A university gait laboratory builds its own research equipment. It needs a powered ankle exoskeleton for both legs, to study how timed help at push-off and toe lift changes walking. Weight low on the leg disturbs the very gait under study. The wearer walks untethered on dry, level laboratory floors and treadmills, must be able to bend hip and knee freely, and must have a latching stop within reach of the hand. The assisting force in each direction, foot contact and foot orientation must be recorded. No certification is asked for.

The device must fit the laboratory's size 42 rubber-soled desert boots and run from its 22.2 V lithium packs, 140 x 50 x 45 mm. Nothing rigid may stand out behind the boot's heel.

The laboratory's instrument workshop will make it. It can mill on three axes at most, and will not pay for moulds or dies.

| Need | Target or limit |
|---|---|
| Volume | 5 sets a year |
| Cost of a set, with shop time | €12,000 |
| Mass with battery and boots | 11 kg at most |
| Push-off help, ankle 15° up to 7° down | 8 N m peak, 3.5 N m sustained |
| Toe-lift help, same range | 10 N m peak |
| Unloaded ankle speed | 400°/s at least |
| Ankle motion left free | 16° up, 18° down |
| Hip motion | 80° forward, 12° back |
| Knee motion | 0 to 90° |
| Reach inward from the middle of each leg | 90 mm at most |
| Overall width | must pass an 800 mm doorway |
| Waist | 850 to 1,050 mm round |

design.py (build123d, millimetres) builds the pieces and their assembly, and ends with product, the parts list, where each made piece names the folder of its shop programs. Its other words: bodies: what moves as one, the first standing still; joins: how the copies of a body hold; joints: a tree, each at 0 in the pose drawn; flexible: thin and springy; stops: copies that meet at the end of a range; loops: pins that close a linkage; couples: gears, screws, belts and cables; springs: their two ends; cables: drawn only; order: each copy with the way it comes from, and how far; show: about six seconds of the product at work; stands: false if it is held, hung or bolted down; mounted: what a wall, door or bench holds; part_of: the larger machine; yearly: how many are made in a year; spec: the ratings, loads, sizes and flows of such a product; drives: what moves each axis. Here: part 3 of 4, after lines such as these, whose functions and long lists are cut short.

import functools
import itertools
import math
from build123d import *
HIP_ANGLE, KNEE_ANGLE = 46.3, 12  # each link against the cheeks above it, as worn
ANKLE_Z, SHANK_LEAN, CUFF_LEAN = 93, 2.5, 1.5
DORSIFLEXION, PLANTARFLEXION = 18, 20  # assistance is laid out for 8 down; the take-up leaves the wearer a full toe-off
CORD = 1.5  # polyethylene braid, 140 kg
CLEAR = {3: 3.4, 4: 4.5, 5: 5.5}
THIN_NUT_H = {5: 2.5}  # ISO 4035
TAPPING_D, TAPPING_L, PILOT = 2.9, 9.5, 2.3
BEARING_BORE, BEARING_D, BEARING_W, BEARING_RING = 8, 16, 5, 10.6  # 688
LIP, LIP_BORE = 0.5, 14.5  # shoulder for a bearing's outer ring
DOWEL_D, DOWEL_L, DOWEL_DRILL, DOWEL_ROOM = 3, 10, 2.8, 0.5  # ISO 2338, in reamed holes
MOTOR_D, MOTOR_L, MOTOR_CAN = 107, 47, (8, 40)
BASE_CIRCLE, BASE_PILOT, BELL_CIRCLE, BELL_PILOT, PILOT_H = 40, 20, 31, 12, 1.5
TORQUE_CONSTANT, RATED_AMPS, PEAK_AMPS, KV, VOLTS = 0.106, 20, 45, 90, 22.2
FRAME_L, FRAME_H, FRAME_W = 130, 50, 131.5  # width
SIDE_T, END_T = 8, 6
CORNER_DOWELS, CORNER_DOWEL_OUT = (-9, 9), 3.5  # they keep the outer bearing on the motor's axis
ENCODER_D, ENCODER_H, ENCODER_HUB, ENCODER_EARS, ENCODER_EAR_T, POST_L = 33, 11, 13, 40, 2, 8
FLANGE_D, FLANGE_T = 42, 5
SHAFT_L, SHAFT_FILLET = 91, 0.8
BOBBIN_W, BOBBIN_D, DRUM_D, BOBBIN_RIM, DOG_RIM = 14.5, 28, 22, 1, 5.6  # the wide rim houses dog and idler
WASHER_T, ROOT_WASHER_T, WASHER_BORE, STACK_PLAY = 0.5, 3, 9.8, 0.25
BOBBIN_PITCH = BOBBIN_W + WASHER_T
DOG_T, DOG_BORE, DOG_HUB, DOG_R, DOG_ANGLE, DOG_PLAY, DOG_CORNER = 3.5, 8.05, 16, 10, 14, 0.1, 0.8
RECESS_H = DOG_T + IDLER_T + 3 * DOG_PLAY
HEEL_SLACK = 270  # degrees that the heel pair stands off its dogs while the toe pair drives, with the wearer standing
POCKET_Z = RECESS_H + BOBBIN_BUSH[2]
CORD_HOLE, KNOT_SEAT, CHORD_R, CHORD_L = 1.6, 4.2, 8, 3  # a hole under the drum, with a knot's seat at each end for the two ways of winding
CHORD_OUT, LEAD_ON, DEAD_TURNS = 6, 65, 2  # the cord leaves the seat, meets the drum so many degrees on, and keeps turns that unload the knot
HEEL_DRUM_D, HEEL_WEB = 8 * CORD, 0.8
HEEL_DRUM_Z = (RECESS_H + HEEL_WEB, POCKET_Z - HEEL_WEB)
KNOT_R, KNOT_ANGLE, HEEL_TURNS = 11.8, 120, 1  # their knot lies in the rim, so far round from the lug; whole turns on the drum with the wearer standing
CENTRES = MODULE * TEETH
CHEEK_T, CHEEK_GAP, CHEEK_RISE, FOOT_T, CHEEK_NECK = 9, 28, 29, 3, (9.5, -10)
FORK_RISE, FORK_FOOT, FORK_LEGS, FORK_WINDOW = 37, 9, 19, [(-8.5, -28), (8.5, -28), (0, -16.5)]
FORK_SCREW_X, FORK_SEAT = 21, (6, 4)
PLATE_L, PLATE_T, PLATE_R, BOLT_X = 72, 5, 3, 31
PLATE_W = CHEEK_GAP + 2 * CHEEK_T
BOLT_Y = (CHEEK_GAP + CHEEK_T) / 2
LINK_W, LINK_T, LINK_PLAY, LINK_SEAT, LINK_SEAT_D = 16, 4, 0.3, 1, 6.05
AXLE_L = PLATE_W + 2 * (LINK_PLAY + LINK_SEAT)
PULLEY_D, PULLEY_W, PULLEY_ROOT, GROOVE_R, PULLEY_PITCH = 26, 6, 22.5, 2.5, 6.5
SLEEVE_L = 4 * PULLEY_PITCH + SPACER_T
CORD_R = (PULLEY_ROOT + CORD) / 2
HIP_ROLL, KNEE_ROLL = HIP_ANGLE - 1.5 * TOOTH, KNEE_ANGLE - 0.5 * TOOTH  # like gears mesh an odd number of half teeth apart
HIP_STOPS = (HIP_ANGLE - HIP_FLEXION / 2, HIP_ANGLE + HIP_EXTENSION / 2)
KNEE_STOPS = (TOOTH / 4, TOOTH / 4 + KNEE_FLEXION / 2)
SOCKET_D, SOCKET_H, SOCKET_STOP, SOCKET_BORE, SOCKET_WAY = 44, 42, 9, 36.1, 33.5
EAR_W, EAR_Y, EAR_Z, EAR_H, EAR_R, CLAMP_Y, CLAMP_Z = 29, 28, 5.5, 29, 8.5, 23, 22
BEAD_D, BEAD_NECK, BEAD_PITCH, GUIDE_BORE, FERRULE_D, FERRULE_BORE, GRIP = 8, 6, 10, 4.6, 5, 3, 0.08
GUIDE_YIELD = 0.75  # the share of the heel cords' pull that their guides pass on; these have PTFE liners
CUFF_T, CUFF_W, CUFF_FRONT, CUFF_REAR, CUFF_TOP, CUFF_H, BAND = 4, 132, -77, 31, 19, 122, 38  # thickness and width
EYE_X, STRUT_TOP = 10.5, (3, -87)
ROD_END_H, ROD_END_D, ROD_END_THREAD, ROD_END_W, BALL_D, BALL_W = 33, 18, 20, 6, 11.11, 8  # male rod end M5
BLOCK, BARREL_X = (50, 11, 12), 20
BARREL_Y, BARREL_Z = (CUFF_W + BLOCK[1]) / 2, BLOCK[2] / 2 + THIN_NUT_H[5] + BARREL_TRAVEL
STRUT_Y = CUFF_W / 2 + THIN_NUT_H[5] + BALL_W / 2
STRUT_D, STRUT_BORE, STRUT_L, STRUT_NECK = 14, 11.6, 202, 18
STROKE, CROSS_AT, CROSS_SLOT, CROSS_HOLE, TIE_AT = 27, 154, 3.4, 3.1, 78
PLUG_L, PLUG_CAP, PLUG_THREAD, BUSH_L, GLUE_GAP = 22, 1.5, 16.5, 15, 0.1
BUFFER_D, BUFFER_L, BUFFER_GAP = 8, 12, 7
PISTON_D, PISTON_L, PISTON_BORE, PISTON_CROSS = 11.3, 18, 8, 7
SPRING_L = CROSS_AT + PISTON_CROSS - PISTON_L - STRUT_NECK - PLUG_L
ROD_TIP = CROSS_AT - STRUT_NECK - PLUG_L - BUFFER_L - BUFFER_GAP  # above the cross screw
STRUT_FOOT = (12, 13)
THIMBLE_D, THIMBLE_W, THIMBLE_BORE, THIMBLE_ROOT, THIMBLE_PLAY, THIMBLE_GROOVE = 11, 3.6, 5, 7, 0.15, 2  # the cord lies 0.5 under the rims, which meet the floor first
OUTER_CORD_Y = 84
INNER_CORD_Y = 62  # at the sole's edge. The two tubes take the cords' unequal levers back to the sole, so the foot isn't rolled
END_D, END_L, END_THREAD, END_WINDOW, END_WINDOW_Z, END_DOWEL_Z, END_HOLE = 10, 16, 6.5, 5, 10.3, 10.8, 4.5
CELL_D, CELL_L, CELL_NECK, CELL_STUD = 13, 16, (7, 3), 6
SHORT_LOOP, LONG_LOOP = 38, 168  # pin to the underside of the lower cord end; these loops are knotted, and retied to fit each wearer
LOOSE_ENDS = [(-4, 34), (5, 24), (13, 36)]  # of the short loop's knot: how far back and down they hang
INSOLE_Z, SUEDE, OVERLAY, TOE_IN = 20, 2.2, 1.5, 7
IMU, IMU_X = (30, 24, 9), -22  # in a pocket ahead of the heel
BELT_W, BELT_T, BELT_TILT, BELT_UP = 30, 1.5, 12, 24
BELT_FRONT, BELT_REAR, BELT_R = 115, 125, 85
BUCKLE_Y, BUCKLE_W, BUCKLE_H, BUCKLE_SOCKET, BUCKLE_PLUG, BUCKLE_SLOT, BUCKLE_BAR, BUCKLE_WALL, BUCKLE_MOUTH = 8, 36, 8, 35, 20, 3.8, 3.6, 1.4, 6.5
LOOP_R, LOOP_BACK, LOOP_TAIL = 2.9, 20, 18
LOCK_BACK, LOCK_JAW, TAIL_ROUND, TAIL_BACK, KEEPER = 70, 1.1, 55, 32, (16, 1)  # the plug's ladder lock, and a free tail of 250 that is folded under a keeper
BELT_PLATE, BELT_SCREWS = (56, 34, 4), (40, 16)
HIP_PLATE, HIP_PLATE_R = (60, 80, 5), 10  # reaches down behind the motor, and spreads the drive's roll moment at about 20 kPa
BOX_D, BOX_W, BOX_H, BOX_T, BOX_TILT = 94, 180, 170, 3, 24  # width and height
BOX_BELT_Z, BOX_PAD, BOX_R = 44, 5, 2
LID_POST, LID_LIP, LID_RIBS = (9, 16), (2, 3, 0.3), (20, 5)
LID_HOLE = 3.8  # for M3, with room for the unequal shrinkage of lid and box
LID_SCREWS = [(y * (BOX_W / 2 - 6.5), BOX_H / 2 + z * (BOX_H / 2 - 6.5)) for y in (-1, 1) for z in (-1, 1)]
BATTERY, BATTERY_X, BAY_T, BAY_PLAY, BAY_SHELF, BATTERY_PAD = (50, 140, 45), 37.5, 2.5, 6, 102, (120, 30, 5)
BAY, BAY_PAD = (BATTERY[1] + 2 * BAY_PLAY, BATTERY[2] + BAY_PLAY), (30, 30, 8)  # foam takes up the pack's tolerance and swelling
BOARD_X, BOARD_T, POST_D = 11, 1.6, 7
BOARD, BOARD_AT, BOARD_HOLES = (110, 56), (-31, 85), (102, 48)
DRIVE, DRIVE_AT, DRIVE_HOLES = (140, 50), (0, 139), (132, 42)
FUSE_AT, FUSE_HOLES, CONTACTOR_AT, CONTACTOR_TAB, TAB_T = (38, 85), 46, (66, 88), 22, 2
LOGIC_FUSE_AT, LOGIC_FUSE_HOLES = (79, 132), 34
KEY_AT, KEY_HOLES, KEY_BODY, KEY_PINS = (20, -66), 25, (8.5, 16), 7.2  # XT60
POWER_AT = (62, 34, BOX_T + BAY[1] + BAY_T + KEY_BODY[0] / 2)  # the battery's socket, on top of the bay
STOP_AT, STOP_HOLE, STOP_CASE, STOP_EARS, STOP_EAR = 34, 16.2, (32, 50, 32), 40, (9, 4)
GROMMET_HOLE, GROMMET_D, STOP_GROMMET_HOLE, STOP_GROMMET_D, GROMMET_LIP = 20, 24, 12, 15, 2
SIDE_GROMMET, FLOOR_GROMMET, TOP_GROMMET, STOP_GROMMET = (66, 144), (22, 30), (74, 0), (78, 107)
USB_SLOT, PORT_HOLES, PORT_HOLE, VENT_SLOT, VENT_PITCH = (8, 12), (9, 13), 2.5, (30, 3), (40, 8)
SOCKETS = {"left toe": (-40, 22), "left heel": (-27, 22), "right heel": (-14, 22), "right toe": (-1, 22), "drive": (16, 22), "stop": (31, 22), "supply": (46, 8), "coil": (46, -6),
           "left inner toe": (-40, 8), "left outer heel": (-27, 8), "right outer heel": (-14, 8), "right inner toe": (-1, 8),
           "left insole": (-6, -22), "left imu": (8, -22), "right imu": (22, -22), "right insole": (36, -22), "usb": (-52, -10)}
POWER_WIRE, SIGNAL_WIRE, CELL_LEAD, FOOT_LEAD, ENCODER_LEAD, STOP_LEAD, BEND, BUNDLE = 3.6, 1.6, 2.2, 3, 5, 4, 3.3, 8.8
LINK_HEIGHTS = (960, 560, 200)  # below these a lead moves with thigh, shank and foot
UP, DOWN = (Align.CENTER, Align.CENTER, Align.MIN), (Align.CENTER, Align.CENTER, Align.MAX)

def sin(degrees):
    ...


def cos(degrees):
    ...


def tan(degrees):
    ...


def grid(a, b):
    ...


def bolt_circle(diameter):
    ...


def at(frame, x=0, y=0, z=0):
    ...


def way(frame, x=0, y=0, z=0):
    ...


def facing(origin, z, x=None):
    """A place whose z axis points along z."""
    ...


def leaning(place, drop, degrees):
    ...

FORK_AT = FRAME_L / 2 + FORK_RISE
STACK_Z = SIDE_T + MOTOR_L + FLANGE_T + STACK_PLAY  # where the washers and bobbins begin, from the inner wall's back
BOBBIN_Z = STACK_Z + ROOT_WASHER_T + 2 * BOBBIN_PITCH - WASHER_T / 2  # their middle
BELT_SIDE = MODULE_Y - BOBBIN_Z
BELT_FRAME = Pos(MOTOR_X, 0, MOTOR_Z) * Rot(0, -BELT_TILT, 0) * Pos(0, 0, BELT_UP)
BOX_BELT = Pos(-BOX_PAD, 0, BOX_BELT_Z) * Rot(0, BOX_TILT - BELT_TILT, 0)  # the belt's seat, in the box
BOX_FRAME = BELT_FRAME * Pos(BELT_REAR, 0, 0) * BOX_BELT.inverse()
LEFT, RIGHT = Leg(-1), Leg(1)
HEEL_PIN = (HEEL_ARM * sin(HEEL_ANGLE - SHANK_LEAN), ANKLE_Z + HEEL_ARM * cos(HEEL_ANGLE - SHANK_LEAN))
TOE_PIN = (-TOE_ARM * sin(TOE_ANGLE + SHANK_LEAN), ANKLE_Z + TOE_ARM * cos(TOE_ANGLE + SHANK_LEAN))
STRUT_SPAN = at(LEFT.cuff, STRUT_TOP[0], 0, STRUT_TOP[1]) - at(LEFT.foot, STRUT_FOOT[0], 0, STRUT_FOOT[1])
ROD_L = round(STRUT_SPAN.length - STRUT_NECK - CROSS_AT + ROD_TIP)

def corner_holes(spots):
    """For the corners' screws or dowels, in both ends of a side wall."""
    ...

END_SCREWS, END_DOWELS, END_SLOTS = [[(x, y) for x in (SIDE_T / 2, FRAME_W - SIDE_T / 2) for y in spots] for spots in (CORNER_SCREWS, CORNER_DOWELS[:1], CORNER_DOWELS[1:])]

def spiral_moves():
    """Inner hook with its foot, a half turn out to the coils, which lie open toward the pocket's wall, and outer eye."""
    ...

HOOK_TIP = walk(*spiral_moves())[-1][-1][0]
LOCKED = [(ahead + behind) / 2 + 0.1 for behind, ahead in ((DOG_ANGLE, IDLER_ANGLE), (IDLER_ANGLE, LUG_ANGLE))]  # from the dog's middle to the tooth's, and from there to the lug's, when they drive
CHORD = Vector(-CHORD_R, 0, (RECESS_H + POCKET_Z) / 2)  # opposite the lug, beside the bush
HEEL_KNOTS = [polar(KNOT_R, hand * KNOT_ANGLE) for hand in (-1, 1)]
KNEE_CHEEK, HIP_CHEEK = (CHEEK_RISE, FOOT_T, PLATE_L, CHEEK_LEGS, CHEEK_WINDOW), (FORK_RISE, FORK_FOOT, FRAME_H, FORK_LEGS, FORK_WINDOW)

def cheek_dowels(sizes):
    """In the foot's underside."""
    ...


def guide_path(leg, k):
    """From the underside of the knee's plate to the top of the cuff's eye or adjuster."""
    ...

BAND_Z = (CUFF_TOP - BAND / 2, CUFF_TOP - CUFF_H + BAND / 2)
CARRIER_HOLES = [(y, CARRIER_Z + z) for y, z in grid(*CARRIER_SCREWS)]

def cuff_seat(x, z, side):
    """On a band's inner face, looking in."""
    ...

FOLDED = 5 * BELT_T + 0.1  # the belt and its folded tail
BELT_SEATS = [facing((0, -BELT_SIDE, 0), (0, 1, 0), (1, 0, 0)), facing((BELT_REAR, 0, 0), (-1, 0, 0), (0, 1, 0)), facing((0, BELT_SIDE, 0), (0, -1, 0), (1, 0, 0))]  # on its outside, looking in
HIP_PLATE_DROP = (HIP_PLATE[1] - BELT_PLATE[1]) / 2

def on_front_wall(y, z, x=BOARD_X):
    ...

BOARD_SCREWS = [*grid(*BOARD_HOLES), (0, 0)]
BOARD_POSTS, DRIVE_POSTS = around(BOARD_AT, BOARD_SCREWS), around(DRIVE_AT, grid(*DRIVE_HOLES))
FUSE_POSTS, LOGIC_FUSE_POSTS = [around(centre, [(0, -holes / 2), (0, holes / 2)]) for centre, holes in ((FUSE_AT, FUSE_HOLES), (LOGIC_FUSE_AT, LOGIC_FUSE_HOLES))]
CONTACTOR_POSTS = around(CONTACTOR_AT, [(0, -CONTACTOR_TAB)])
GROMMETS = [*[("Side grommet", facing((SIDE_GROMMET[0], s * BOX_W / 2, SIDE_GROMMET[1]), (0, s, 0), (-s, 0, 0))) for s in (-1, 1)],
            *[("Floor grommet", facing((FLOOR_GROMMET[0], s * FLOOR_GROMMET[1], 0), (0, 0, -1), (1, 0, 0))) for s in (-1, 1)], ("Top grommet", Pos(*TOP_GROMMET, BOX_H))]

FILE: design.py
STOP_INLET = facing((STOP_GROMMET[0], BOX_W / 2, STOP_GROMMET[1]), (0, 1, 0))
BOX_OPEN = BOX_D - BOX_T

def make_box():
    posts = BOARD_POSTS + DRIVE_POSTS + FUSE_POSTS + LOGIC_FUSE_POSTS + CONTACTOR_POSTS
    with BuildPart() as box:
        with BuildSketch(Plane.YZ):
            with Locations((0, BOX_H / 2)):
                RectangleRounded(BOX_W, BOX_H, BOX_R)
        extrude(amount=BOX_OPEN)
        with Locations(BOX_BELT):  # the belt's seat, slanted so that the box leans on the wearer's back
            Box(2 * BOX_PAD + 2, BELT_PLATE[0], BELT_PLATE[1], align=(Align.MIN, Align.CENTER, Align.CENTER))
        with Locations((BOX_T, 0, BOX_H / 2)):
            Box(BOX_D, BOX_W - 2 * BOX_T, BOX_H - 2 * BOX_T, align=(Align.MIN, Align.CENTER, Align.CENTER), mode=Mode.SUBTRACT)
        with Locations((BOX_T, 0, BOX_BELT_Z - 2)):
            Box(4, BELT_PLATE[0], BELT_W, align=(Align.MIN, Align.CENTER, Align.CENTER))
        with Locations(*[BOX_BELT * facing((0, y, z), (-1, 0, 0)) for y, z in grid(*BELT_SCREWS)]):
            Cylinder(2.5, 8, align=DOWN, mode=Mode.SUBTRACT)
        with Locations((BATTERY_X - BAY_T, 0, BOX_T)):  # the battery's bay
            Box(BOX_OPEN - BATTERY_X - 5, BAY[0] + 2 * BAY_T, BAY[1] + BAY_T, align=(Align.MIN, Align.CENTER, Align.MIN))
        with Locations((BATTERY_X, 0, BOX_T)):
            Box(BOX_D, BAY[0], BAY[1], align=(Align.MIN, Align.CENTER, Align.MIN), mode=Mode.SUBTRACT)
        with Locations(*[(BATTERY_X, s * (BAY[0] + BAY_SHELF) / 4, BOX_T + 1) for s in (-1, 1)]):
            Box(BOX_D, (BAY[0] - BAY_SHELF) / 2, BAY[1] + BAY_T, align=(Align.MIN, Align.CENTER, Align.MIN), mode=Mode.SUBTRACT)
        with Locations(*[on_front_wall(y, z) for y, z in posts]):
            Cylinder(POST_D / 2, BOARD_X - 1, align=DOWN)
            Cylinder(PILOT / 2, BOARD_X - 2, align=DOWN, mode=Mode.SUBTRACT)
        with Locations(*[on_front_wall(y, z, BOX_OPEN) for y, z in LID_SCREWS]):
            Cylinder(LID_POST[0] / 2, LID_POST[1], align=DOWN)
            Cylinder(2, 7, align=DOWN, mode=Mode.SUBTRACT)
        with Locations(KEY_AT):
            with GridLocations(0, KEY_HOLES, 1, 2):
                Cylinder(POST_D / 2, TAPPING_L, align=UP)
                Cylinder(PILOT / 2, TAPPING_L, align=UP, mode=Mode.SUBTRACT)
            Box(KEY_BODY[0] + 0.5, KEY_BODY[1] + 0.5, TAPPING_L, align=UP, mode=Mode.SUBTRACT)
        with Locations(*[place for _, place in GROMMETS]):
            Cylinder(GROMMET_HOLE / 2, BOX_T, align=DOWN, mode=Mode.SUBTRACT)
        with Locations(STOP_INLET):
            Cylinder(STOP_GROMMET_HOLE / 2, BOX_T, align=DOWN, mode=Mode.SUBTRACT)
        with BuildSketch(Plane.XZ.offset(BOX_W / 2)):
            with Locations((BOARD_X + 3, BOARD_AT[1] + SOCKETS["usb"][1])):
                RectangleRounded(*USB_SLOT, 2)
                with Locations(*[(0, z) for z in PORT_HOLES]):
                    Circle(PORT_HOLE / 2)
        extrude(amount=-BOX_T, mode=Mode.SUBTRACT)
    return box.part


def make_lid():
    inside = (BOX_W - 2 * (BOX_T + LID_LIP[2]), BOX_H - 2 * (BOX_T + LID_LIP[2]))
    holes = [(y, z - BOX_H / 2) for y, z in LID_SCREWS]
    with BuildPart() as lid:
        with BuildSketch():
            RectangleRounded(BOX_W, BOX_H, BOX_R)
        extrude(amount=BOX_T)
        chamfer(lid.edges().group_by(Axis.Z)[-1], 0.8)
        with BuildSketch():  # the lip that finds the box
            Rectangle(*inside)
            Rectangle(*[v - 2 * LID_LIP[0] for v in inside], mode=Mode.SUBTRACT)
            with Locations(*holes):
                Rectangle(LID_POST[0] + 3, LID_POST[0] + 3, mode=Mode.SUBTRACT)
        extrude(amount=-LID_LIP[1] + 0.5)
        with GridLocations(0, LID_RIBS[0], 1, 2):
            Box(inside[0] - LID_LIP[0], LID_LIP[0], LID_RIBS[1], align=DOWN)
        with BuildSketch():  # vents over the motor drive
            with Locations((0, DRIVE_AT[1] - BOX_H / 2)):
                with GridLocations(*VENT_PITCH, 3, 4):
                    SlotOverall(*VENT_SLOT)
        extrude(amount=BOX_T, mode=Mode.SUBTRACT)
        with Locations(*holes):
            Hole(LID_HOLE / 2)
    return lid.part


def make_battery_pad():
    """The lid squeezes it to 3.5 on the battery."""
    with BuildPart() as pad:
        with BuildSketch():
            RectangleRounded(*BATTERY_PAD[:2], 3)
        extrude(amount=BATTERY_PAD[2])
    return pad.part


def make_bay_pad():
    """The battery squeezes it to BAY_PLAY."""
    with BuildPart() as pad:
        with BuildSketch():
            RectangleRounded(*BAY_PAD[:2], 3)
        extrude(amount=BAY_PAD[2])
    return pad.part


def make_battery():
    with BuildPart() as pack:
        Box(*BATTERY, align=(Align.MIN, Align.CENTER, Align.MIN))
        fillet(pack.edges().filter_by(Axis.Y), 3)
    return pack.part


def make_control_board():
    with BuildPart() as board:
        with BuildSketch():
            RectangleRounded(*BOARD, 2)
            with Locations(*BOARD_SCREWS):
                Circle(1.6, mode=Mode.SUBTRACT)
        extrude(amount=BOARD_T)
    return board.part


TERMINAL_H, PHASES, DRIVE_SUPPLY, DRIVE_PLUGS = 15, [22, 32, 42], 60, (-30, 30, 0)


def make_motor_drive():
    with BuildPart() as drive:
        with BuildSketch():
            RectangleRounded(*DRIVE, 2)
            with Locations(*grid(*DRIVE_HOLES)):
                Circle(1.6, mode=Mode.SUBTRACT)
        extrude(amount=BOARD_T)
        with Locations(*[(s * PHASES[1], 18) for s in (-1, 1)]):  # motor terminals
            Box(30, 11, TERMINAL_H, align=UP)
        with Locations((DRIVE_SUPPLY + 3, 0)):
            Box(11, 20, TERMINAL_H, align=UP)
        with Locations((-4, 5)):  # capacitors
            with GridLocations(13, 0, 8, 1):
                Cylinder(5, 20, align=UP)
        with Locations((-4, -8)):  # heat sink on the bridges
            Box(104, 11, 4, align=UP)
            with GridLocations(6, 0, 18, 1):
                Box(1.5, 11, 11, align=UP)
        with Locations(*[(x, -20) for x in DRIVE_PLUGS]):  # encoder and serial headers
            Box(16, 5, 9, align=UP)
    return drive.part


def make_fuse(wide, holes):
    with BuildPart() as holder:
        with BuildSketch():
            RectangleRounded(wide, holes + 8, 3)
            with Locations((0, holes / 2), (0, -holes / 2)):
                Circle(1.6, mode=Mode.SUBTRACT)
        extrude(amount=TAB_T)
        Box(wide, holes - 10, TERMINAL_H, align=UP)
        fillet(holder.edges().group_by(Axis.Z)[-1], 1.5)
    return holder.part


def make_contactor():
    with BuildPart() as relay:
        Box(28, 28, 25, align=UP)
        fillet(relay.edges().filter_by(Axis.Z), 2)
        with BuildSketch():
            with Locations((0, 6 - CONTACTOR_TAB)):
                RectangleRounded(12, 22, 3)
            with Locations((0, -CONTACTOR_TAB)):
                Circle(1.6, mode=Mode.SUBTRACT)
        extrude(amount=TAB_T)
        with Locations((0, 8, 25), (0, -8, 25)):  # contacts
            Box(9.5, 1.2, 10, align=UP)
        with Locations((8, 0, 25), (-8, 0, 25)):  # coil
            Box(0.8, 6.3, 10, align=UP)
    return relay.part


def make_battery_socket():
    """XT60, with its mouth down."""
    with BuildPart() as socket:
        with Locations((0, 0, -TAB_T)):
            Box(*KEY_BODY, 15, align=UP)
            Box(KEY_BODY[0] - 2, KEY_BODY[1] - 2, 8, align=UP, mode=Mode.SUBTRACT)
    return socket.part


def make_key_socket():
    """The same with a flange, which lies under z = 0."""
    with BuildPart() as socket:
        with BuildSketch():
            SlotOverall(KEY_HOLES + 9, 13, rotation=90)
            Rectangle(*KEY_BODY, mode=Mode.SUBTRACT)
            with GridLocations(0, KEY_HOLES, 1, 2):
                Circle(1.6, mode=Mode.SUBTRACT)
        extrude(amount=-TAB_T)
        add(make_battery_socket())
    return socket.part


def make_key_plug():
    with BuildPart() as plug:
        with Locations((0, 0, -TAB_T)):
            Box(*KEY_BODY, 9, align=DOWN)
            fillet(plug.edges().filter_by(Axis.Z), 1.5)
            Box(KEY_BODY[0] - 2 + GRIP, KEY_BODY[1] - 2 + GRIP, 7.5, align=UP)
    return plug.part


STOP_SEATS = [facing((0, end * STOP_CASE[1] / 2, (STOP_CASE[2] - BOX_T) / 2), (0, end, 0), (1, 0, 0)) for end in (1, -1)]  # the button's, and its lead's


def make_stop_case():
    """Open toward the frame's front wall at z = 0, which closes it."""
    wide, high, deep = STOP_CASE
    with BuildPart() as case:
        Box(wide, high, deep, align=UP)
        fillet(case.edges().filter_by(Axis.Y).group_by(Axis.Z)[-1], BOX_T + 1)
        with BuildSketch():
            SlotCenterToCenter(STOP_EARS, STOP_EAR[0])
            with GridLocations(STOP_EARS, 0, 2, 1):
                Circle(CLEAR[3] / 2, mode=Mode.SUBTRACT)
        extrude(amount=STOP_EAR[1])
        Box(wide - 2 * BOX_T, high - 2 * BOX_T, deep - BOX_T, align=UP, mode=Mode.SUBTRACT)
        for seat, d in zip(STOP_SEATS, (STOP_HOLE, STOP_GROMMET_HOLE)):
            with Locations(seat):
                Cylinder(d / 2, BOX_T, align=DOWN, mode=Mode.SUBTRACT)
    return case.part


def make_stop_body():
    with BuildPart() as body:
        Cylinder(10, 5, align=UP)
        fillet(body.edges().group_by(Axis.Z)[-1], 1.2)
        Cylinder(8, 9.5, align=DOWN)
        with Locations((0, 0, 5)):
            Cylinder(6.7, 10, mode=Mode.SUBTRACT)
    return body.part


def make_stop_head():
    with BuildPart() as head:
        with Locations((0, 0, 13)):
            Cylinder(15, 14, align=UP)
        fillet(head.edges().group_by(Axis.Z)[-1], 7)
        fillet(head.edges().group_by(Axis.Z)[0], 1.5)
        with Locations((0, 0, 4)):
            Cylinder(6.55, 10, align=UP)
    return head.part


def make_stop_contacts():
    with BuildPart() as block:
        with Locations((0, 0, -9.5)):
            Box(20, 20, 6, align=DOWN)
            fillet(block.edges().filter_by(Axis.Z), 2)
            Box(17.3, 17.8, 18.5, align=DOWN)
        with Locations((0, 0, -28)):
            with GridLocations(8.8, 13.3, 2, 2):
                Box(2.8, 0.5, 6, align=DOWN)
    return block.part


# ---------------------------------------------------------------- where each copy stands, what it moves with, and how it goes in

PLACES, BODIES = {}, {"waist": []}
JOINS, JOINTS, STOPS, LOOPS, COUPLES, SPRINGS, CABLES, DRIVES, ORDER = [], [], [], [], [], [], [], [], []


def put(piece, place, body):
    """Places a copy and gives its name."""
    PLACES.setdefault(piece, []).append(place)
    BODIES.setdefault(body, []).append(f"{piece}-{len(PLACES[piece])}")
    return BODIES[body][-1]


def step(names, comes_from, travel):
    return {"put": names if isinstance(names, list) else [names], "from": comes_from, "travel": travel}


def aside(name, steps, comes_from, travel):
    """A group that is built on the bench, and then put in."""
    return [{"group": name, "steps": steps}, step("@" + name, comes_from, travel)]


def fasten(piece, places, body, travel=25):
    """Screws or nuts that go in along their own z."""
    return step([put(piece, place, body) for place in places], way(places[0], z=1), travel)


def hinge(name, on, moves, place, **more):
    JOINTS.append({"name": name, "type": "hinge", "on": on, "moves": moves, "at": place.position, "axis": (0, 1, 0), **more})


def on_bearing(wheel, seat, shaft_body, body):
    """A 688 pressed against the lip of a pulley or wall; its inner ring slides on sleeve or shaft. Gives the two rings."""
    pair = [put("Bearing outer ring", seat, body), put("Bearing inner ring", seat, shaft_body)]
    JOINS.append([pair[0], wheel, "press"])
    return pair


def dowels(places, seat, body):
    """Pressed into a piece along their own z. Gives the step."""
    pressed = fasten("Dowel", places, body, DOWEL_L + 2)
    JOINS.extend([dowel, seat, "press"] for dowel in pressed["put"])
    return pressed


def bobbin_place(leg, k):
    """A bobbin's dog face, with z toward the middle of the four, the way that it reels in about that z, and how far its lug stands off the dog. Its spring spirals out the same way.
    Toe cords leave the drum's underside and reel in as its top turns forward; heel cords leave its top and reel in as that turns back."""
    toe, outer = leg.lane(k)[2], 1 if k < 2 else -1
    base = leg.wall * Pos(0, 0, BOBBIN_Z + (1.5 - k) * BOBBIN_PITCH + outer * BOBBIN_W / 2) * Rot(90 + 90 * outer, 0, 0)
    return base, outer * leg.side * (1 if toe else -1), 0 if toe else HEEL_SLACK


def take_up(leg, k, rotor):
    """A bobbin with its bush and spring, its idler, its dog and a washer. Gives the steps."""
    body, loose, (base, hand, slack), out = f"{leg.name} bobbin {k + 1}", f"{leg.name} idler {k + 1}", bobbin_place(leg, k), way(leg.wall, z=1)
    coil = base * Pos(0, 0, (POCKET_Z + BOBBIN_W) / 2) * Rot(90 - 90 * hand, 0, 0)
    dog, bobbin = put("Dog", base * Pos(0, 0, DOG_PLAY), rotor), put("Bobbin" if leg.lane(k)[2] else "Heel bobbin", base * Rot(0, 0, hand * (sum(LOCKED) + slack)), body)
    idler = put("Idler", base * Pos(0, 0, RECESS_H - DOG_PLAY) * Rot(0, 0, hand * (LOCKED[0] + slack / 2)) * Rot(180, 0, 0), loose)
    bush, spring = put("Bobbin bush", base * Pos(0, 0, RECESS_H), body), put("Spiral spring", coil, rotor)
    washer = put("Bobbin washer", base * Pos(0, 0, -WASHER_T if k < 2 else BOBBIN_W), rotor)
    JOINS.append([bush, bobbin, "press"])
    SPRINGS.append({"copy": spring, "from": [rotor, at(coil, *spiral_moves()[0])], "to": [body, at(coil, HOOK_TIP.X, HOOK_TIP.Y)]})
    for on, moves, pair, locked in ((rotor, loose, [idler, dog], LOCKED[0]), (loose, body, [bobbin, idler], LOCKED[1])):
        ends = [round(-hand * way(base, z=1).Y * (slack / 2 - free), 1) for free in (0, 360 - 2 * locked)]
        hinge(f"{moves} take-up", on, moves, base, range=sorted(ends), **({} if slack and moves == body else {"holds_by": "load"}))  # a cord that pulls keeps bobbin and idler on the dog; a free idler lies where it was last pushed
        STOPS.extend({"joint": f"{moves} take-up", "at": end, "between": pair} for end in ends)
    if slack:
        COUPLES.append({"follows": f"{body} take-up", "drive": f"{leg.name} ankle", "ratio": round(TOE_RATIO - HEEL_RATIO, 1), "cable": True})
    # The spring's eye is slid into the notch from the open face. The bobbin slides on with the spring's inner hook in the keyway, and is turned back about once round by its rim before its lug comes level with the tooth, which is set just behind the finger; they keep that preload.
    wound = aside(body, [{"put": [bobbin]}, step(bush, way(base, z=1), 15), step(spring, way(base, z=1), 10)], out, SHAFT_L)
    catches = [step(idler, out, SHAFT_L), step(dog, out, SHAFT_L)]
    return [*(wound + catches if k < 2 else catches[::-1] + wound), step(washer, out, SHAFT_L)]


def drive_unit(leg):
    """Frame, motor, shaft, bobbins and encoder. Gives the steps on the bench."""
    wall, out, rotor = leg.wall, way(leg.wall, z=1), f"{leg.name} rotor"
    motor = wall * Pos(0, 0, SIDE_T)
    upright = Rot(0, 0, 90 + 90 * leg.side)
    fixed = [put(piece, motor, "waist") for piece in ("Motor base", "Motor core", "Motor windings")]
    bell, flange = put("Motor bell", motor, rotor), motor * Pos(0, 0, MOTOR_L)
    shaft = put("Output shaft", flange, rotor)
    inner, outer = put(f"{leg.name.title()} inner wall", wall, "waist"), wall * Pos(0, 0, FRAME_W - SIDE_T)
    corners = [hole * Pos(0, 0, CORNER_DOWEL_OUT - DOWEL_L) for hole in corner_holes(CORNER_DOWELS)]
    pinned = lambda place, seat: [dowels([place * hole for hole in end], seat, "waist") for end in (corners[:2], corners[2:])]
    steps = [{"put": [inner]}, *pinned(wall, inner), step([*fixed, bell], out, 30),
             fasten("Sunk screw M4x14", [wall * Pos(x, y) * Rot(180, 0, 0) for x, y in bolt_circle(BASE_CIRCLE)], "waist"), step(shaft, out, 20),
             fasten("Sunk screw M3x10", [flange * Pos(x, y, FLANGE_T) for x, y in bolt_circle(BELL_CIRCLE)], rotor)]
    hinge(f"{leg.name} motor", "waist", rotor, motor)
    steps.append(step(put("Root washer", wall * Pos(0, 0, STACK_Z), rotor), out, SHAFT_L))
    for k in (3, 2, 1, 0):
        steps += take_up(leg, k, rotor)
    # The motor follows the ankle by the toe cords, whose lever runs from 80 at full plantarflexion to 136: toe lift is 12 N m rated and 27 peak, after the guides' friction.
    # For push-off it turns back until the heel dogs drive their small drums. The heel cords pull behind the tubes, which push, on a net lever of 22 at full plantarflexion and 17 at full dorsiflexion.
    # The drive is rated by that weaker way, after the guides' friction. Ratios and ratings are means over the range
    COUPLES.append({"follows": f"{leg.name} motor", "drive": f"{leg.name} ankle", "ratio": -TOE_RATIO, "cable": True})
    rated, peak = [round(TORQUE_CONSTANT * amps * (HEEL_RATIO - STRUT_RATIO) * GUIDE_YIELD, 1) for amps in (RATED_AMPS, PEAK_AMPS)]
    DRIVES.append({"joint": f"{leg.name} ankle", "by": [fixed[2], bell], "rated": rated, "peak": peak, "speed": round(6 * KV * VOLTS / TOE_RATIO, -2), "brake": False})

    plate = put("Outer wall", outer, "waist")
    steps += aside(f"{leg.name} outer wall", [{"put": [plate]}, *pinned(outer, plate), step(on_bearing(plate, outer, rotor, "waist"), -out, 15)], out, 40)
    for piece, end in (("Front wall", -1), ("Rear wall", 1)):
        face = facing(at(wall, end * (FRAME_L / 2 - END_T)), way(wall, end), out)
        steps += [step(put(piece, face, "waist"), way(wall, end), 20), fasten("Sunk screw M3x12", [face * Pos(x, y, END_T) for x, y in END_SCREWS], "waist")]
    posts = [wall * Pos(x * ENCODER_EARS / 2, 0, FRAME_W) for x in (-1, 1)]
    encoder = wall * Pos(0, 0, FRAME_W + POST_L) * upright
    hub = put("Encoder hub", encoder, rotor)
    JOINS.append([hub, shaft, "press"])  # the encoder's own split sleeve
    steps += [fasten("Encoder post", posts, "waist"), step([put("Encoder", encoder, "waist"), hub], out, 25), fasten("Cap screw M3x6", [post * Pos(0, 0, POST_L + ENCODER_EAR_T) for post in posts], "waist")]
    return steps


def pulley_row(leg, name, axle, body):
    """Four pulleys on a sleeve, which the last spacer closes, go between two cheeks as one, and take their shaft. Gives the steps."""
    along = Vector(0, 1, 0)
    station = lambda k: facing(axle.position + along * (k - 1.5) * PULLEY_PITCH, along)
    sleeve = put("Pulley sleeve", station(-1) * Pos(0, 0, BEARING_W / 2), body)
    stack = [{"put": [sleeve]}]
    for k in range(4):
        wheel = f"{name} pulley {k + 1}"
        pulley, spacer = put("Pulley", station(k), wheel), put("Pulley spacer", station(k) * Pos(0, 0, BEARING_W / 2), body)
        pair = on_bearing(pulley, station(k) * Pos(0, 0, LIP - PULLEY_W / 2), body, wheel)
        stack += [*aside(wheel, [{"put": [pulley]}, step(pair, along, 15)], along, SLEEVE_L + 5), step(spacer, along, SLEEVE_L)]
        hinge(wheel, body, wheel, station(k))
    JOINS.append([spacer, sleeve, "glue"])
    shaft = put("Pulley shaft", facing(axle.position, along), body)
    return [*aside(f"{name} stack", stack, way(axle, z=1), 45), step(shaft, (0, leg.side, 0), AXLE_L + 10)]


def bushed(cheeks, sizes, axle, body):
    """Two cheeks, each with its bush and dowels. cheeks: the pieces at the -y and +y of axle. Gives their names and the steps."""
    names, steps = [], []
    for piece, side in zip(cheeks, (-1, 1)):
        place = axle * Pos(0, side * BOLT_Y) * Rot(0, 0, 90 + 90 * side)
        cheek, bush = put(piece, place, body), put("Cheek bush", place * facing((0, -CHEEK_T / 2, 0), (0, 1, 0), (1, 0, 0)), body)
        names.append(cheek)
        pins = dowels([place * hole * Pos(0, 0, -DOWEL_L / 2) for hole in cheek_dowels(sizes)], cheek, body)
        steps += aside(cheek.lower(), [{"put": [cheek]}, step(bush, way(place, y=-1), 10), pins], way(axle, z=1), 20)
        JOINS.append([bush, cheek, "press"])
    return names, steps


def bolted(cheeks, axle, body):
    """Two cheeks on an end plate, under axle."""
    names, steps = bushed(cheeks, KNEE_CHEEK, axle, body)
    feet = [axle * Pos(x, y, FOOT_T - CHEEK_RISE) for x, y in grid(2 * BOLT_X, 2 * BOLT_Y)]
    return names, [*steps, fasten("Cap screw M5x16", feet, body), fasten("Nut M5", [foot * Pos(0, 0, -FOOT_T - PLATE_T) * Rot(180, 0, 0) for foot in feet], body, 12)]


def rolling_joint(leg, joint, link, upper_body, lower_body, gears, angle, stops):
    """The two links that keep a pair of gears in mesh. The joint bends twice as far as they swing."""
    name, steps = f"{leg.name} {joint}", []
    for side in (-1, 1):
        place = facing(at(link, 0, side * (PLATE_W / 2 + LINK_PLAY), -CENTRES / 2), (0, side, 0), way(link, z=1))
        bar = put("Link", place, f"{name} link")
        steps += [step(bar, (0, side, 0), 15), fasten("Sunk screw M3x10", [place * Pos(end * CENTRES / 2, 0, LINK_T) for end in (-1, 1)], f"{name} link")]
    swing = [round(angle - stop, 2) for stop in stops[::-1]]
    hinge(name, upper_body, f"{name} link", link, range=swing, holds_by="load")
    hinge(f"{name} roll", f"{name} link", lower_body, link * Pos(0, 0, -CENTRES))
    COUPLES.append({"follows": f"{name} roll", "drive": name, "ratio": 1, "between": gears[::-1], "planet": True})
    STOPS.extend({"joint": name, "at": end, "between": [bar, gears[0]]} for end in swing)
    return steps


def upper_leg(leg):
    """Hip, thigh link and knee. Gives the steps, and the knee's guide plate."""
    thigh, shank, hip, knee = [f"{leg.name} {part}" for part in ("thigh", "shank", "hip", "knee")]
    flip = Rot(180, 0, 0)
    fork, steps = bushed(["Right hip cheek", "Left hip cheek"], HIP_CHEEK, leg.fork * flip, "waist")
    steps.append(fasten("Cap screw M3x10", [leg.fork * flip * Pos(x, y, FORK_FOOT - FORK_RISE - FORK_SEAT[1]) for x, y in grid(2 * FORK_SCREW_X, 2 * BOLT_Y)], "waist", 50))
    steps += pulley_row(leg, f"{hip} upper", leg.fork * flip, f"{hip} link")

    tube = put("Thigh tube", leg.knee * Pos(0, 0, CHEEK_RISE + SOCKET_STOP), thigh)
    bench = [{"put": [tube]}]
    for axle in (leg.thigh, leg.knee * flip):
        place = facing(at(axle, z=-CHEEK_RISE), way(axle, z=-1), way(axle, z=-1).cross(Vector(0, leg.side, 0)))
        socket, rear = put("Tube socket", place, thigh), math.copysign(1, way(place, 1).X)
        ears = [place * facing((end * EAR_W / 2, -CLAMP_Y, CLAMP_Z), (end, 0, 0), (0, 0, 1)) for end in (rear, -rear)]
        bench += [step(socket, way(axle, z=1), SOCKET_H), fasten("Cap screw M4x35", ears[:1], thigh, 45), fasten("Lock nut M4", ears[1:], thigh, 12)]
        JOINS.append([tube, socket, "clamp"])
    hip_gears, more = bolted(["Gear cheek"] * 2, leg.thigh, thigh)
    bench += more + pulley_row(leg, f"{hip} lower", leg.thigh, f"{hip} link")
    knee_gears, more = bolted(["Right stop cheek", "Left stop cheek"], leg.knee * flip, thigh)
    bench += more + pulley_row(leg, f"{knee} upper", leg.knee * flip, f"{knee} link")
    steps += aside(thigh, bench, way(leg.hip_link, z=-1), 30) + rolling_joint(leg, "hip", leg.hip_link, "waist", thigh, [fork[0], hip_gears[1]], HIP_ANGLE, HIP_STOPS)

    plate = put("Guide plate", leg.plate if leg.side < 0 else leg.plate * Pos(0, 0, PLATE_T) * flip, shank)
    lower_gears, more = bolted(["Gear cheek"] * 2, leg.below_knee, shank)
    bench = [{"put": [plate]}, *more, *pulley_row(leg, f"{knee} lower", leg.below_knee, f"{knee} link")]
    return steps + aside(f"{knee} lower half", bench, way(leg.knee_link, z=-1), 30) + rolling_joint(leg, "knee", leg.knee_link, thigh, shank, [knee_gears[0], lower_gears[1]], KNEE_ANGLE, KNEE_STOPS), plate


def shank_cuff(leg):
    """Gives the steps on the bench, and the seats of the four guides: a rod end's ball or an adjuster."""
    cuff, shank, out = leg.cuff, f"{leg.name} shank", way(leg.cuff, y=leg.side)
    shell, block = put("Cuff", cuff, shank), put("Cord block", cuff * Pos(0, -leg.side * BARREL_Y, -BLOCK[2] / 2), shank)
    steps, seats = [{"put": [shell]}, step(block, -out, 20)], []
    for k in range(4):
        if k % 2 == 0:
            place = facing(leg.eye(k).position, out, way(cuff, 1))
            seats.append(put("Cord eye ball", place, shank))
            steps.append(step([put("Cord eye", place, shank), seats[-1]], out, 20))
        else:
            seats.append(put("Barrel adjuster", leg.eye(k) * Pos(0, 0, BARREL_Z), shank))
            nut = fasten("Thin nut M5", [leg.eye(k) * Pos(0, 0, BLOCK[2] / 2 + THIN_NUT_H[5]) * Rot(180, 0, 0)], shank)
            steps += aside(seats[-1].lower(), [{"put": seats[-1:]}, nut], way(cuff, z=1), 25)
    for side, length, travel in ((leg.side, 22, 25), (-leg.side, 18, 20)):
        stud = cuff * cuff_seat(*STRUT_TOP, side)
        steps += [fasten("Sunk screw M5x12", [cuff * cuff_seat(end * EYE_X, 0, side) for end in (-1, 1)], shank, 15),
                  fasten(f"Sunk screw M5x{length}", [stud], shank, travel), fasten("Thin nut M5", [stud * Pos(0, 0, -CUFF_T) * Rot(180, 0, 0)], shank)]
    carrier, pad = put("Pad carrier", cuff, shank), put("Shin pad", cuff, shank)
    steps += [step(carrier, way(cuff, 1), 120), fasten("Tapping screw", [cuff * facing((CUFF_FRONT, y, z), (-1, 0, 0)) for y, z in CARRIER_HOLES], shank), step(pad, way(cuff, 1), 120)]
    straps = [put("Cuff strap", cuff * Pos(0, 0, z), shank) for z in BAND_Z]
    JOINS.extend([[pad, carrier, "glue"], [pad, shell, "glue"], *[[strap, shell, "tie"] for strap in straps]])  # each end is drawn through its slot and closed by hook and loop
    return steps + [{"put": straps, "in_place": "threaded"}], seats


def support_tube(leg, side):
    """One sprung tube between cuff and sole. Gives the steps."""
    name = f"{leg.name} {'outer' if side == leg.side else 'inner'} strut"
    outer, inner, shank, foot = f"{name} tube", f"{name} rod", f"{leg.name} shank", f"{leg.name} foot"
    up = STRUT_SPAN.normalized()
    eye = facing(at(leg.cuff, STRUT_TOP[0], side * STRUT_Y, STRUT_TOP[1]), up, Vector(0, 1, 0).cross(up))
    down = lambda depth: eye * Pos(0, 0, -depth)
    lower, spring_top = down(STRUT_SPAN.length) * Rot(180, 0, 0), STRUT_NECK + PLUG_L
    tube, plug, bush = put("Outer tube", down(STRUT_NECK + PLUG_CAP), outer), put("Tube plug", down(STRUT_NECK), outer), put("Tube bush", down(STRUT_NECK + STRUT_L), outer)
    rod, piston, spring = put("Inner rod", down(CROSS_AT - ROD_TIP), inner), put("Piston", down(CROSS_AT + PISTON_CROSS), inner), put("Tube spring", down(spring_top + SPRING_L), outer)
    buffer = put("Buffer", down(spring_top), outer)
    cross = [down(CROSS_AT) * facing((end * (STRUT_D / 2 + 0.3), 0, 0), (end, 0, 0)) for end in (-1, 1)]
    screw = fasten("Cap screw M3x20", cross[:1], inner)
    bench = [{"put": [tube]}, step(bush, -up, 20), *aside(inner, [{"put": [rod]}, step(piston, up, ROD_TIP + 20)], up, STRUT_L + ROD_L), screw, fasten("Lock nut M3", cross[1:], inner, 12), step(spring, up, STRUT_L),
             *aside(f"{name} plug", [{"put": [plug]}, step(buffer, -up, 10)], up, 45)]
    for place, body, ball_body, neck in ((eye, outer, shank, STRUT_NECK), (lower, inner, foot, STRUT_SPAN.length - CROSS_AT + ROD_TIP - ROD_L)):
        ends = [{"put": [put("Rod end", place, body), put("Rod end ball", place, ball_body)]}, fasten("Thin nut M5", [place * Pos(0, 0, THIN_NUT_H[5] - neck) * Rot(180, 0, 0)], body)]
        bench += aside(f"{body} end", ends, way(place, z=1), 25)
    if side == leg.side:
        tie = put("Long cable tie", down(TIE_AT), outer)
        bench.append({"put": [tie], "in_place": "tied"})
        JOINS.append([tie, tube, "tie"])
    JOINS.extend([[plug, tube, "glue"], [buffer, plug, "glue"], [bush, tube, "press"]])
    hinge(f"{name} swing", shank, outer, eye)
    JOINTS.append({"name": f"{name} slide", "type": "slide", "on": outer, "moves": inner, "at": down(CROSS_AT).position, "axis": -up, "range": [-BUFFER_GAP, STROKE]})
    STOPS.extend([{"joint": f"{name} slide", "at": -BUFFER_GAP, "between": [rod, buffer]}, {"joint": f"{name} slide", "at": STROKE, "between": [screw["put"][0], tube]}])
    LOOPS.append({"between": [inner, foot], "at": lower.position, "axis": (0, 1, 0)})
    SPRINGS.append({"copy": spring, "from": [outer, down(spring_top).position], "to": [inner, down(spring_top + SPRING_L).position]})
    nuts = [fasten("Lock nut M5" if side == leg.side else "Thin nut M5", [facing(at(place) + Vector(0, side * BALL_W / 2, 0), (0, side, 0))], body, 10) for place, body in ((eye, shank), (lower, foot))]
    return aside(name, bench, (0, side, 0), 18) + nuts

def cord_tail(leg, k, pins):
    """A cord, and the load cell that is spliced into it above its pin. Gives the cell's frame, and the steps."""
    toe, eye = leg.lane(k)[2], leg.eye(k).position
    foot, body, pin = f"{leg.name} foot", f"{leg.name} cord {k + 1}", TOE_PIN if toe else HEEL_PIN
    anchor, mouth = at(leg.foot, pin[0], leg.side * (-INNER_CORD_Y if k % 2 else OUTER_CORD_Y), pin[1]), leg.mouths(k)[1]
    up = (mouth - anchor).normalized()
    line = facing(anchor, up, Vector(0, 1, 0).cross(up))
    length, gap = SHORT_LOOP if k < 2 else LONG_LOOP, CELL_L + 2 * CELL_NECK[1]
    middle = line * Pos(0, 0, length + END_L + gap / 2)
    bench = [{"put": [put("Load cell", middle, body)]}]
    for turn in (0, 180):
        place = middle * Rot(turn, 0, 0) * Pos(0, 0, gap / 2)
        end = put("Cord end", place, body)
        bench += aside(end.lower(), [{"put": [end]}, dowels([place * facing((-DOWEL_L / 2, 0, END_DOWEL_Z), (1, 0, 0))], end, body)], way(place, z=1), 15)
        if (k, turn) == (0, 0):  # holds the load cell's lead
            bench.append({"put": [put("Cell tie", place * Pos(0, 0, END_L - 2.3), body)], "in_place": "tied"})
            JOINS.append([bench[-1]["put"][0], end, "tie"])
    for back, drop in LOOSE_ENDS * (k == 0):
        cable(CORD, "white plastic", [(body, at(line, z=length), -up), (body, at(line, z=length) + Vector(back, 0, -drop), (0, 0, -1))])
    wrap, out = (THIMBLE_ROOT + CORD) / 2 + 0.05, Vector(0, math.copysign(1, eye.Y - leg.foot.position.Y), 0)
    noose = [(foot, at(line, wrap * sin(a), 0, wrap * cos(a)), way(line, cos(a), 0, -sin(a))) for a in range(90, 361, 45)]
    drive_cord(leg, k, [(body, at(line, z=z), -up) for z in (length + 2 * END_L + gap, length, 3 * wrap)] + noose)
    hinge(f"{body} swing", foot, body, line)  # the fitting hangs in the taut cord, which turns about its pin
    COUPLES.append({"follows": f"{body} swing", "drive": f"{leg.name} ankle", "ratio": -cord_swing(pin, eye), "cable": True})
    thimble, clip = put("Thimble", facing(anchor, out), body), put("Clip", facing(anchor + out * (THIMBLE_W / 2 + THIMBLE_PLAY), out, (0, 0, 1)), foot)
    JOINS.append([clip, pins[0 if toe else 1], "snap"])
    return middle, [step(thimble, out, 10), step(clip, (0, 0, -1), 10), *aside(body, bench, out, 5)]


def cord_stroke(pin, eye):
    """How much a straight cord's length changes over the ankle's range."""
    arm, ankle = Vector(pin[0], 0, pin[1] - ANKLE_Z), Vector(0, eye.Y, ANKLE_Z)
    up, down = [(ankle + arm.rotate(Axis.Y, angle) - eye).length for angle in (DORSIFLEXION, -PLANTARFLEXION)]
    return abs(up - down)


def cord_swing(pin, eye):
    """Degrees that a cord turns on its pin for one of the ankle."""
    cord, shank = Vector(eye.X - pin[0], eye.Z - pin[1]), Vector(eye.X, eye.Z - ANKLE_Z)
    return round(cord.dot(shank) / cord.length ** 2, 2)


WOUND_R, HEEL_WOUND_R = [(drum + CORD) / 2 + 0.05 for drum in (DRUM_D, HEEL_DRUM_D)]
TOE_RATIO, HEEL_RATIO, STRUT_RATIO = [round(cord_stroke(pin, eye) / drum / math.radians(DORSIFLEXION + PLANTARFLEXION), 2) for pin, eye, drum in
                                      ((TOE_PIN, LEFT.eye(0).position, WOUND_R), (HEEL_PIN, LEFT.eye(2).position, HEEL_WOUND_R), (STRUT_FOOT, at(LEFT.cuff, STRUT_TOP[0], 0, STRUT_TOP[1]), HEEL_WOUND_R))]


def lower_leg(leg):
    """Boot, cuff and support tubes. Gives the steps on the bench, the guides' seats and the sole's pins."""
    foot, side = f"{leg.name} foot", leg.name.title()
    boot = [put(f"{side} boot {part}", leg.foot, foot) for part in ("sole", "upper", "lining", "lace")]
    pins = [put(piece, facing(at(leg.foot, x, 0, z), (0, leg.side, 0)), foot) for piece, (x, z) in (("Cord pin", TOE_PIN), ("Cord pin", HEEL_PIN), ("Strut pin", STRUT_FOOT))]
    unit, insole = put("Inertial unit", leg.foot * Pos(IMU_X, 0, INSOLE_Z), foot), put(f"{side} insole sensor", leg.foot, foot)
    JOINS.extend([*[[pin, boot[0], "press"] for pin in pins], [unit, boot[0], "glue"], [insole, boot[0], "glue"]])
    cuff, seats = shank_cuff(leg)
    steps = [{"put": boot}, step(pins, (0, leg.side, 0), 160), step(unit, (0, 0, 1), 260), {"put": [insole], "in_place": "threaded"}, *aside(f"{leg.name} cuff", cuff, (0, 0, 1), 20)]
    hinge(f"{leg.name} ankle", f"{leg.name} shank", foot, leg.ankle, range=[-PLANTARFLEXION, DORSIFLEXION], hosted=True)  # the wearer's own joint, and no piece of the product
    return steps + support_tube(leg, -1) + support_tube(leg, 1), seats, pins


def electronics_box():
    """Gives the steps on the bench."""
    box, back, top = put("Box", BOX_FRAME, "waist"), way(BOX_FRAME, 1), way(BOX_FRAME, z=1)
    wall = lambda y, z, x=BOARD_X: BOX_FRAME * on_front_wall(y, z, x)
    steps = [{"put": [box]}, fasten("Insert M3", [wall(y, z, BOX_OPEN) for y, z in LID_SCREWS], "waist", 10), fasten("Insert M4", [BOX_FRAME * BOX_BELT * facing((0, y, z), (-1, 0, 0)) for y, z in grid(*BELT_SCREWS)], "waist", 10)]
    JOINS.extend([insert, box, "press"] for one in steps[1:] for insert in one["put"])  # melted in with a hot tip
    for piece, place in [*GROMMETS, ("Stop grommet", STOP_INLET)]:
        steps.append(step(put(piece, BOX_FRAME * place, "waist"), way(BOX_FRAME * place, z=1), 12))
        JOINS.append([steps[-1]["put"][0], box, "snap"])
    for piece, centre, posts, thick in (("Control board", BOARD_AT, BOARD_POSTS, BOARD_T), ("Motor drive", DRIVE_AT, DRIVE_POSTS, BOARD_T), ("Fuse holder", FUSE_AT, FUSE_POSTS, TAB_T),
                                        ("Logic fuse holder", LOGIC_FUSE_AT, LOGIC_FUSE_POSTS, TAB_T), ("Contactor", CONTACTOR_AT, CONTACTOR_POSTS, TAB_T)):
        steps += [step(put(piece, wall(*centre), "waist"), back, BOX_D), fasten("Tapping screw", [wall(y, z, BOARD_X + thick) for y, z in posts], "waist", BOX_D)]
    key, power = BOX_FRAME * Pos(KEY_AT), BOX_FRAME * facing(POWER_AT, (-1, 0, 0), (0, 0, 1))
    sockets, plugs = [put("Key socket", key, "waist"), put("Battery socket", power, "waist")], [put("Power plug", seat, "waist") for seat in (key, power)]
    steps += [step(sockets[0], -top, 20), fasten("Tapping screw", [key * Pos(0, end * KEY_HOLES / 2, -TAB_T) * Rot(180, 0, 0) for end in (-1, 1)], "waist"), step(plugs[0], -top, 15), step(sockets[1], back, 50)]
    JOINS.extend([[sockets[1], box, "glue"], *[[plug, socket, "press"] for plug, socket in zip(plugs, sockets)]])  # the plugs hold by their sprung pins and come out by hand
    middle = BATTERY_X + BATTERY[0] / 2
    for seat in [*[facing((middle, end * BAY_SHELF / 4, BOX_T + BAY[1]), (0, 0, -1), (1, 0, 0)) for end in (-1, 1)], *[facing((middle, end * BAY[0] / 2, BOX_T + BATTERY[2] / 2), (0, -end, 0), (1, 0, 0)) for end in (-1, 1)]]:
        steps.append(step(put("Bay pad", BOX_FRAME * seat, "waist"), back, 60))
        JOINS.append([steps[-1]["put"][0], box, "glue"])
    lid_place = wall(0, BOX_H / 2, BOX_OPEN)
    lid, pad = put("Lid", lid_place, "waist"), put("Battery pad", wall(0, BOX_T + BATTERY[2] / 2, BOX_OPEN - BATTERY_PAD[2]), "waist")
    JOINS.append([pad, lid, "glue"])
    return steps + [step(put("Battery", BOX_FRAME * Pos(BATTERY_X, 0, BOX_T), "waist"), back, 70), step(plugs[1], back, 15), *aside("lid", [{"put": [lid]}, step(pad, -back, 10)], back, 15), fasten("Cap screw M3x8", [wall(y, z, BOX_D) for y, z in LID_SCREWS], "waist")]


STOP_FRAME = facing(at(RIGHT.wall, -FRAME_L / 2, 0, STOP_AT), way(RIGHT.wall, -1), way(RIGHT.wall, z=-1))


def stop_station():
    """The stop button in its case, on the right frame's front wall. Gives the steps."""
    (stop, inlet), back = [STOP_FRAME * seat for seat in STOP_SEATS], way(STOP_FRAME, z=-1)
    case, grommet, top = put("Stop case", STOP_FRAME, "waist"), put("Stop grommet", inlet, "waist"), way(stop, z=1)
    body, head = put("Stop button", stop, "waist"), put("Stop button head", stop, "stop head")
    nut = {"put": [put("Stop button nut", stop * Pos(0, 0, -BOX_T) * Rot(180, 0, 0), "waist")], "path": [top * -8, back * 30]}
    contacts = {"put": [put("Stop button contacts", stop, "waist")], "path": [top * -3, back * 30]}
    JOINS.append([grommet, case, "snap"])
    JOINTS.append({"name": "stop", "type": "slide", "on": "waist", "moves": "stop head", "at": at(stop, z=4), "axis": -top, "range": [0, 4], "holds_by": [head, body]})
    bench = [{"put": [case]}, step(grommet, -top, 12), step([body, head], top, 20), nut, contacts]
    return [*aside("stop station", bench, -back, 20), fasten("Cap screw M3x10", [STOP_FRAME * Pos(end * STOP_EARS / 2, 0, STOP_EAR[1]) for end in (-1, 1)], "waist", 45)]


def on_belt(side):
    """A plate and four screws hold the belt to a drive, or at side 0 to the box; a pad then covers them."""
    plate, pad, screw, thick, drop = ("Hip plate", "Hip pad", "Sunk screw M4x14", HIP_PLATE[2], HIP_PLATE_DROP) if side else ("Belt plate", "Back pad", "Sunk screw M4x12", BELT_PLATE[2], 0)
    place = BELT_FRAME * BELT_SEATS[1 + side] * Pos(0, 0, BELT_T) * Rot(0, 0, 180 * (side < 0))
    plate, pad, inward = put(plate, place, "waist"), put(pad, place * Pos(0, -drop, thick), "waist"), way(place, z=1)
    JOINS.append([pad, plate, "glue"])
    return [step(plate, inward, 15), fasten(screw, [place * Pos(x, y, thick) for x, y in grid(*BELT_SCREWS)], "waist"), step(pad, inward, 15)]


def cable(d, finish, points):
    CABLES.append({"d": d, "finish": finish, "through": [[body, point, Vector(along).normalized()] for body, point, along in points]})


def drive_cord(leg, k, tail):
    """From its bobbin over four pulleys and through its guide to its tail."""
    (y, first, toe), points = leg.lane(k), []
    hip, thigh, knee, shank = [f"{leg.name} {part}" for part in ("hip link", "thigh", "knee link", "shank")]

    def touch(body, frame, side, heading, radius=CORD_R + 0.05, across=y):
        """The tangent point on a wheel, for a cord that runs down at that heading and passes the wheel on that side."""
        place = leaning(frame, 0, heading)
        points.append((body, at(place, side * radius, across), way(place, z=-1)))

    leaves, cross = 1 if toe else -1, math.degrees(math.asin(2 * CORD_R / CENTRES))
    drum = WOUND_R if toe else HEEL_WOUND_R
    free = math.degrees(math.asin((first * CORD_R - leaves * drum) / FORK_AT))
    base, hand, slack = bobbin_place(leg, k)
    bobbin, sense = base * Rot(0, 0, hand * (sum(LOCKED) + slack)), way(leg.motor, y=leaves).dot(way(base, z=1))
    if toe:
        knot = [(at(bobbin, CHORD.X, -sense * y, CHORD.Z), way(bobbin, y=-sense)) for y in (-CHORD_L / 2, CHORD_OUT)]
        start, lead, least = CHORD, LEAD_ON, 360 * DEAD_TURNS - LEAD_ON + TOE_RATIO * PLANTARFLEXION
    else:
        seat = HEEL_KNOTS[hand > 0]
        knot = [(at(bobbin, seat.X, seat.Y, z), way(bobbin, z=-1)) for z in (POCKET_Z + CORD, HEEL_DRUM_Z[1])]
        start, lead, least = (seat.X, seat.Y, HEEL_DRUM_Z[1] - CORD_HOLE / 2), math.degrees(math.acos(drum / KNOT_R)), 360 * HEEL_TURNS
    points += [(f"{leg.name} bobbin {k + 1}", *point) for point in knot]
    hole = Plane(leg.motor).to_local_coords(at(bobbin, *start))
    wound = (leaves * (math.degrees(math.atan2(leaves * hole.Z, leaves * hole.X)) - free) - lead - least) % 360 + least
    quarters = math.ceil(wound / 90)
    for n in range(quarters + 1):  # wound from the hole, a toe cord toward the middle of the four and a heel cord away from it
        across = hole.Y + leaves * leg.side * math.copysign(CORD, k - 1.5) * wound / 360 * n / quarters
        touch(f"{leg.name} rotor" if n == 0 else "waist", leg.motor, leaves, free + leaves * wound * (1 - n / quarters), drum, across)
    for above, frame, link, body, below, lower, side, swing, roll in (("waist", leg.fork, leg.hip_link, hip, thigh, leg.thigh, first, HIP_ANGLE - free, HIP_ROLL), (thigh, leg.knee, leg.knee_link, knee, shank, leg.below_knee, -first, KNEE_ANGLE, KNEE_ROLL)):
        touch(above, frame, side, free * (above == "waist"))
        if cross - side * swing > 70:
            touch(body, link, side, -(swing + side * cross) / 2)
        if cross - side * swing > 25:
            touch(body, link, side, -side * cross)
        touch(body, link * Pos(0, 0, -CENTRES), -side, -side * cross)
        touch(below, lower, -side, 0)
    path = guide_path(leg, k)
    beads = round(path.length / BEAD_PITCH)
    mouth, down = leg.mouths(k)[1], way(leg.cuff, z=-1)
    points += [(shank, path @ (n / beads), path % (n / beads)) for n in range(beads + 1)] + [(shank, mouth + down, down), (shank, mouth + down * 3 + tail[0][2] * 6, tail[0][2])]
    cable(CORD, "white plastic", points + tail)


def one_leg(leg):
    ORDER.extend(aside(f"{leg.name} drive", drive_unit(leg), (0, leg.side, 0), 20) + on_belt(leg.side))
    steps, plate = upper_leg(leg)
    bench, seats, pins = lower_leg(leg)
    guides = [put(f"{leg.name.title()} guide {'ABCD'[k]}", Pos(), f"{leg.name} shank") for k in range(4)]
    JOINS.extend([guide, end, "press"] for guide, seat in zip(guides, seats) for end in (plate, seat))
    cells = []
    for k in range(4):
        cell, more = cord_tail(leg, k, pins)
        bench += more
        cells.append(cell)
    ORDER.extend([*steps, *[{"put": [guide], "in_place": "threaded"} for guide in guides], *aside(f"{leg.name} lower leg", bench, way(leg.cuff, z=-1), 12)])
    return cells


BUCKLE = BELT_FRAME * facing((BELT_T / 2 - BELT_FRONT - LOOP_R - BELT_T / 2, BUCKLE_Y, 0), (1, 0, 0), (0, 1, 0))
HALVES, BELT = [put("Buckle socket", BUCKLE, "waist"), put("Buckle plug", BUCKLE, "waist")], put("Belt", BELT_FRAME, "waist")
BELT_KEEPER = put("Belt keeper", BELT_FRAME * facing((BELT_T - BELT_FRONT - FOLDED / 2, BELT_SIDE - BELT_R - TAIL_BACK / 2, 0), (0, 1, 0), (1, 0, 0)), "waist")
JOINS.extend([[BELT, HALVES[0], "sew"], [BELT, HALVES[1], "linked"], [BELT_KEEPER, BELT, "sew"]])  # the plug slides on the belt, for waists from 800 to 1150; the keeper is sewn to the tail only
ORDER.extend([{"put": HALVES}, {"put": [BELT], "in_place": "threaded"}, {"put": [BELT_KEEPER], "in_place": "threaded"}, *aside("box", electronics_box(), way(BELT_FRAME, 1), 20), *on_belt(0)])
CELLS = {leg: one_leg(leg) for leg in (LEFT, RIGHT)}
ORDER.extend(stop_station())


# ---------------------------------------------------------------- wiring
# Battery rail, 22.2 V, 30 A at most: battery, XT60, 40 A fuse, contactor, motor drive; 45 A for a moment in each motor's three leads, 14 AWG silicone.
# Logic rail, 22.2 V, 0.3 A: 2 A fuse, loop key, control board, which makes 5 V for the inertial units and 3.3 V for itself, the load cells and the insoles.
# Stop circuit, 22.2 V, 0.8 A for a moment: one contact of the stop button feeds the contactor's coil (75 mA), the drive's enable input and the precharge of the drive's capacitors; the control board reads the other.
# Its processor switches all three. The precharge (33 ohm, 5 W, behind a 140 mA resettable fuse) is on for half a second at most, and the enable line is high only while the coil is held.
# It closes the contactor only when it measures the drive's rail charged, and refuses to run if that rail stays up with contactor and precharge off.
# Each encoder goes to the motor drive, which gives it 5 V; a lead with the serial pair and the enable line joins the drive to the control board.
# With the wearer standing, each motor is homed at 2 A by turning each way until a load cell rises. In use it crosses the dogs' free angle at no more than 300 rpm at the lug,
# the drive's current is capped at the torque asked for, and a load cell that doesn't answer the current opens the contactor.
# The current is also cut when either cord of a pair pulls far less than the other.
# Each load cell has an amplifier on the control board, referred to 0.82 V and tared with its cord slack; the insoles share the board's multiplexer, and the inertial units its RS485 transceiver.
# Each kind of lead has a plug of its own on that board: supply PH 2, coil PH 3, load cells PH 4, inertial units PH 5, insoles ZH 4, stop button XH 4, motor drive PicoBlade 4. TVS arrays guard USB and RS485.
# Cords and leads are laid last, before the lid goes on; their plugs, knots and splices are not drawn

def bent(d, corners, frame=BOX_FRAME):
    """Straight runs on the waist, with a bend at each corner."""
    corners = [at(frame, *corner) for corner in corners]
    runs = [(b - a).normalized() for a, b in zip(corners, corners[1:])]
    points = [("waist", corners[0], runs[0])]
    for corner, before, after in zip(corners[1:], runs, runs[1:]):
        cut = BEND * d * tan(before.get_angle(after) / 2)
        points += [("waist", corner - before * cut, before), ("waist", corner + after * cut, after)]
    return points + [("waist", corners[-1], runs[-1])]


def hung(start, middle, end):
    """A free run between two stretches that are laid. middle: (body, point)."""
    spots = [start[-1][1], *[point for _, point in middle], end[0][1]]
    return start + [(body, point, (point - before).normalized() + (after - point).normalized()) for (body, point), before, after in zip(middle, spots, spots[2:])] + end


def beside(leg, spots, x=0, y=0, body=None):
    """Points of a way on one side. Each moves with the link at its height, unless a body is named."""
    link = lambda z: "waist" if z > LINK_HEIGHTS[0] else f"{leg.name} {'thigh' if z > LINK_HEIGHTS[1] else 'shank' if z > LINK_HEIGHTS[2] else 'foot'}"
    return [(body or link(z), Vector(a + x, leg.side * (w + y), z)) for a, w, z in spots]


def socket(name, pin=0):
    return BOARD_X + BOARD_T, BOARD_AT[0] + SOCKETS[name][0] + pin, BOARD_AT[1] + SOCKETS[name][1]


def link_up(d, finish, start, end, reach, *between):
    """Between two terminals that face the lid."""
    cable(d, finish, bent(d, [start, (reach, *start[1:]), *between, (reach, *end[1:]), end]))
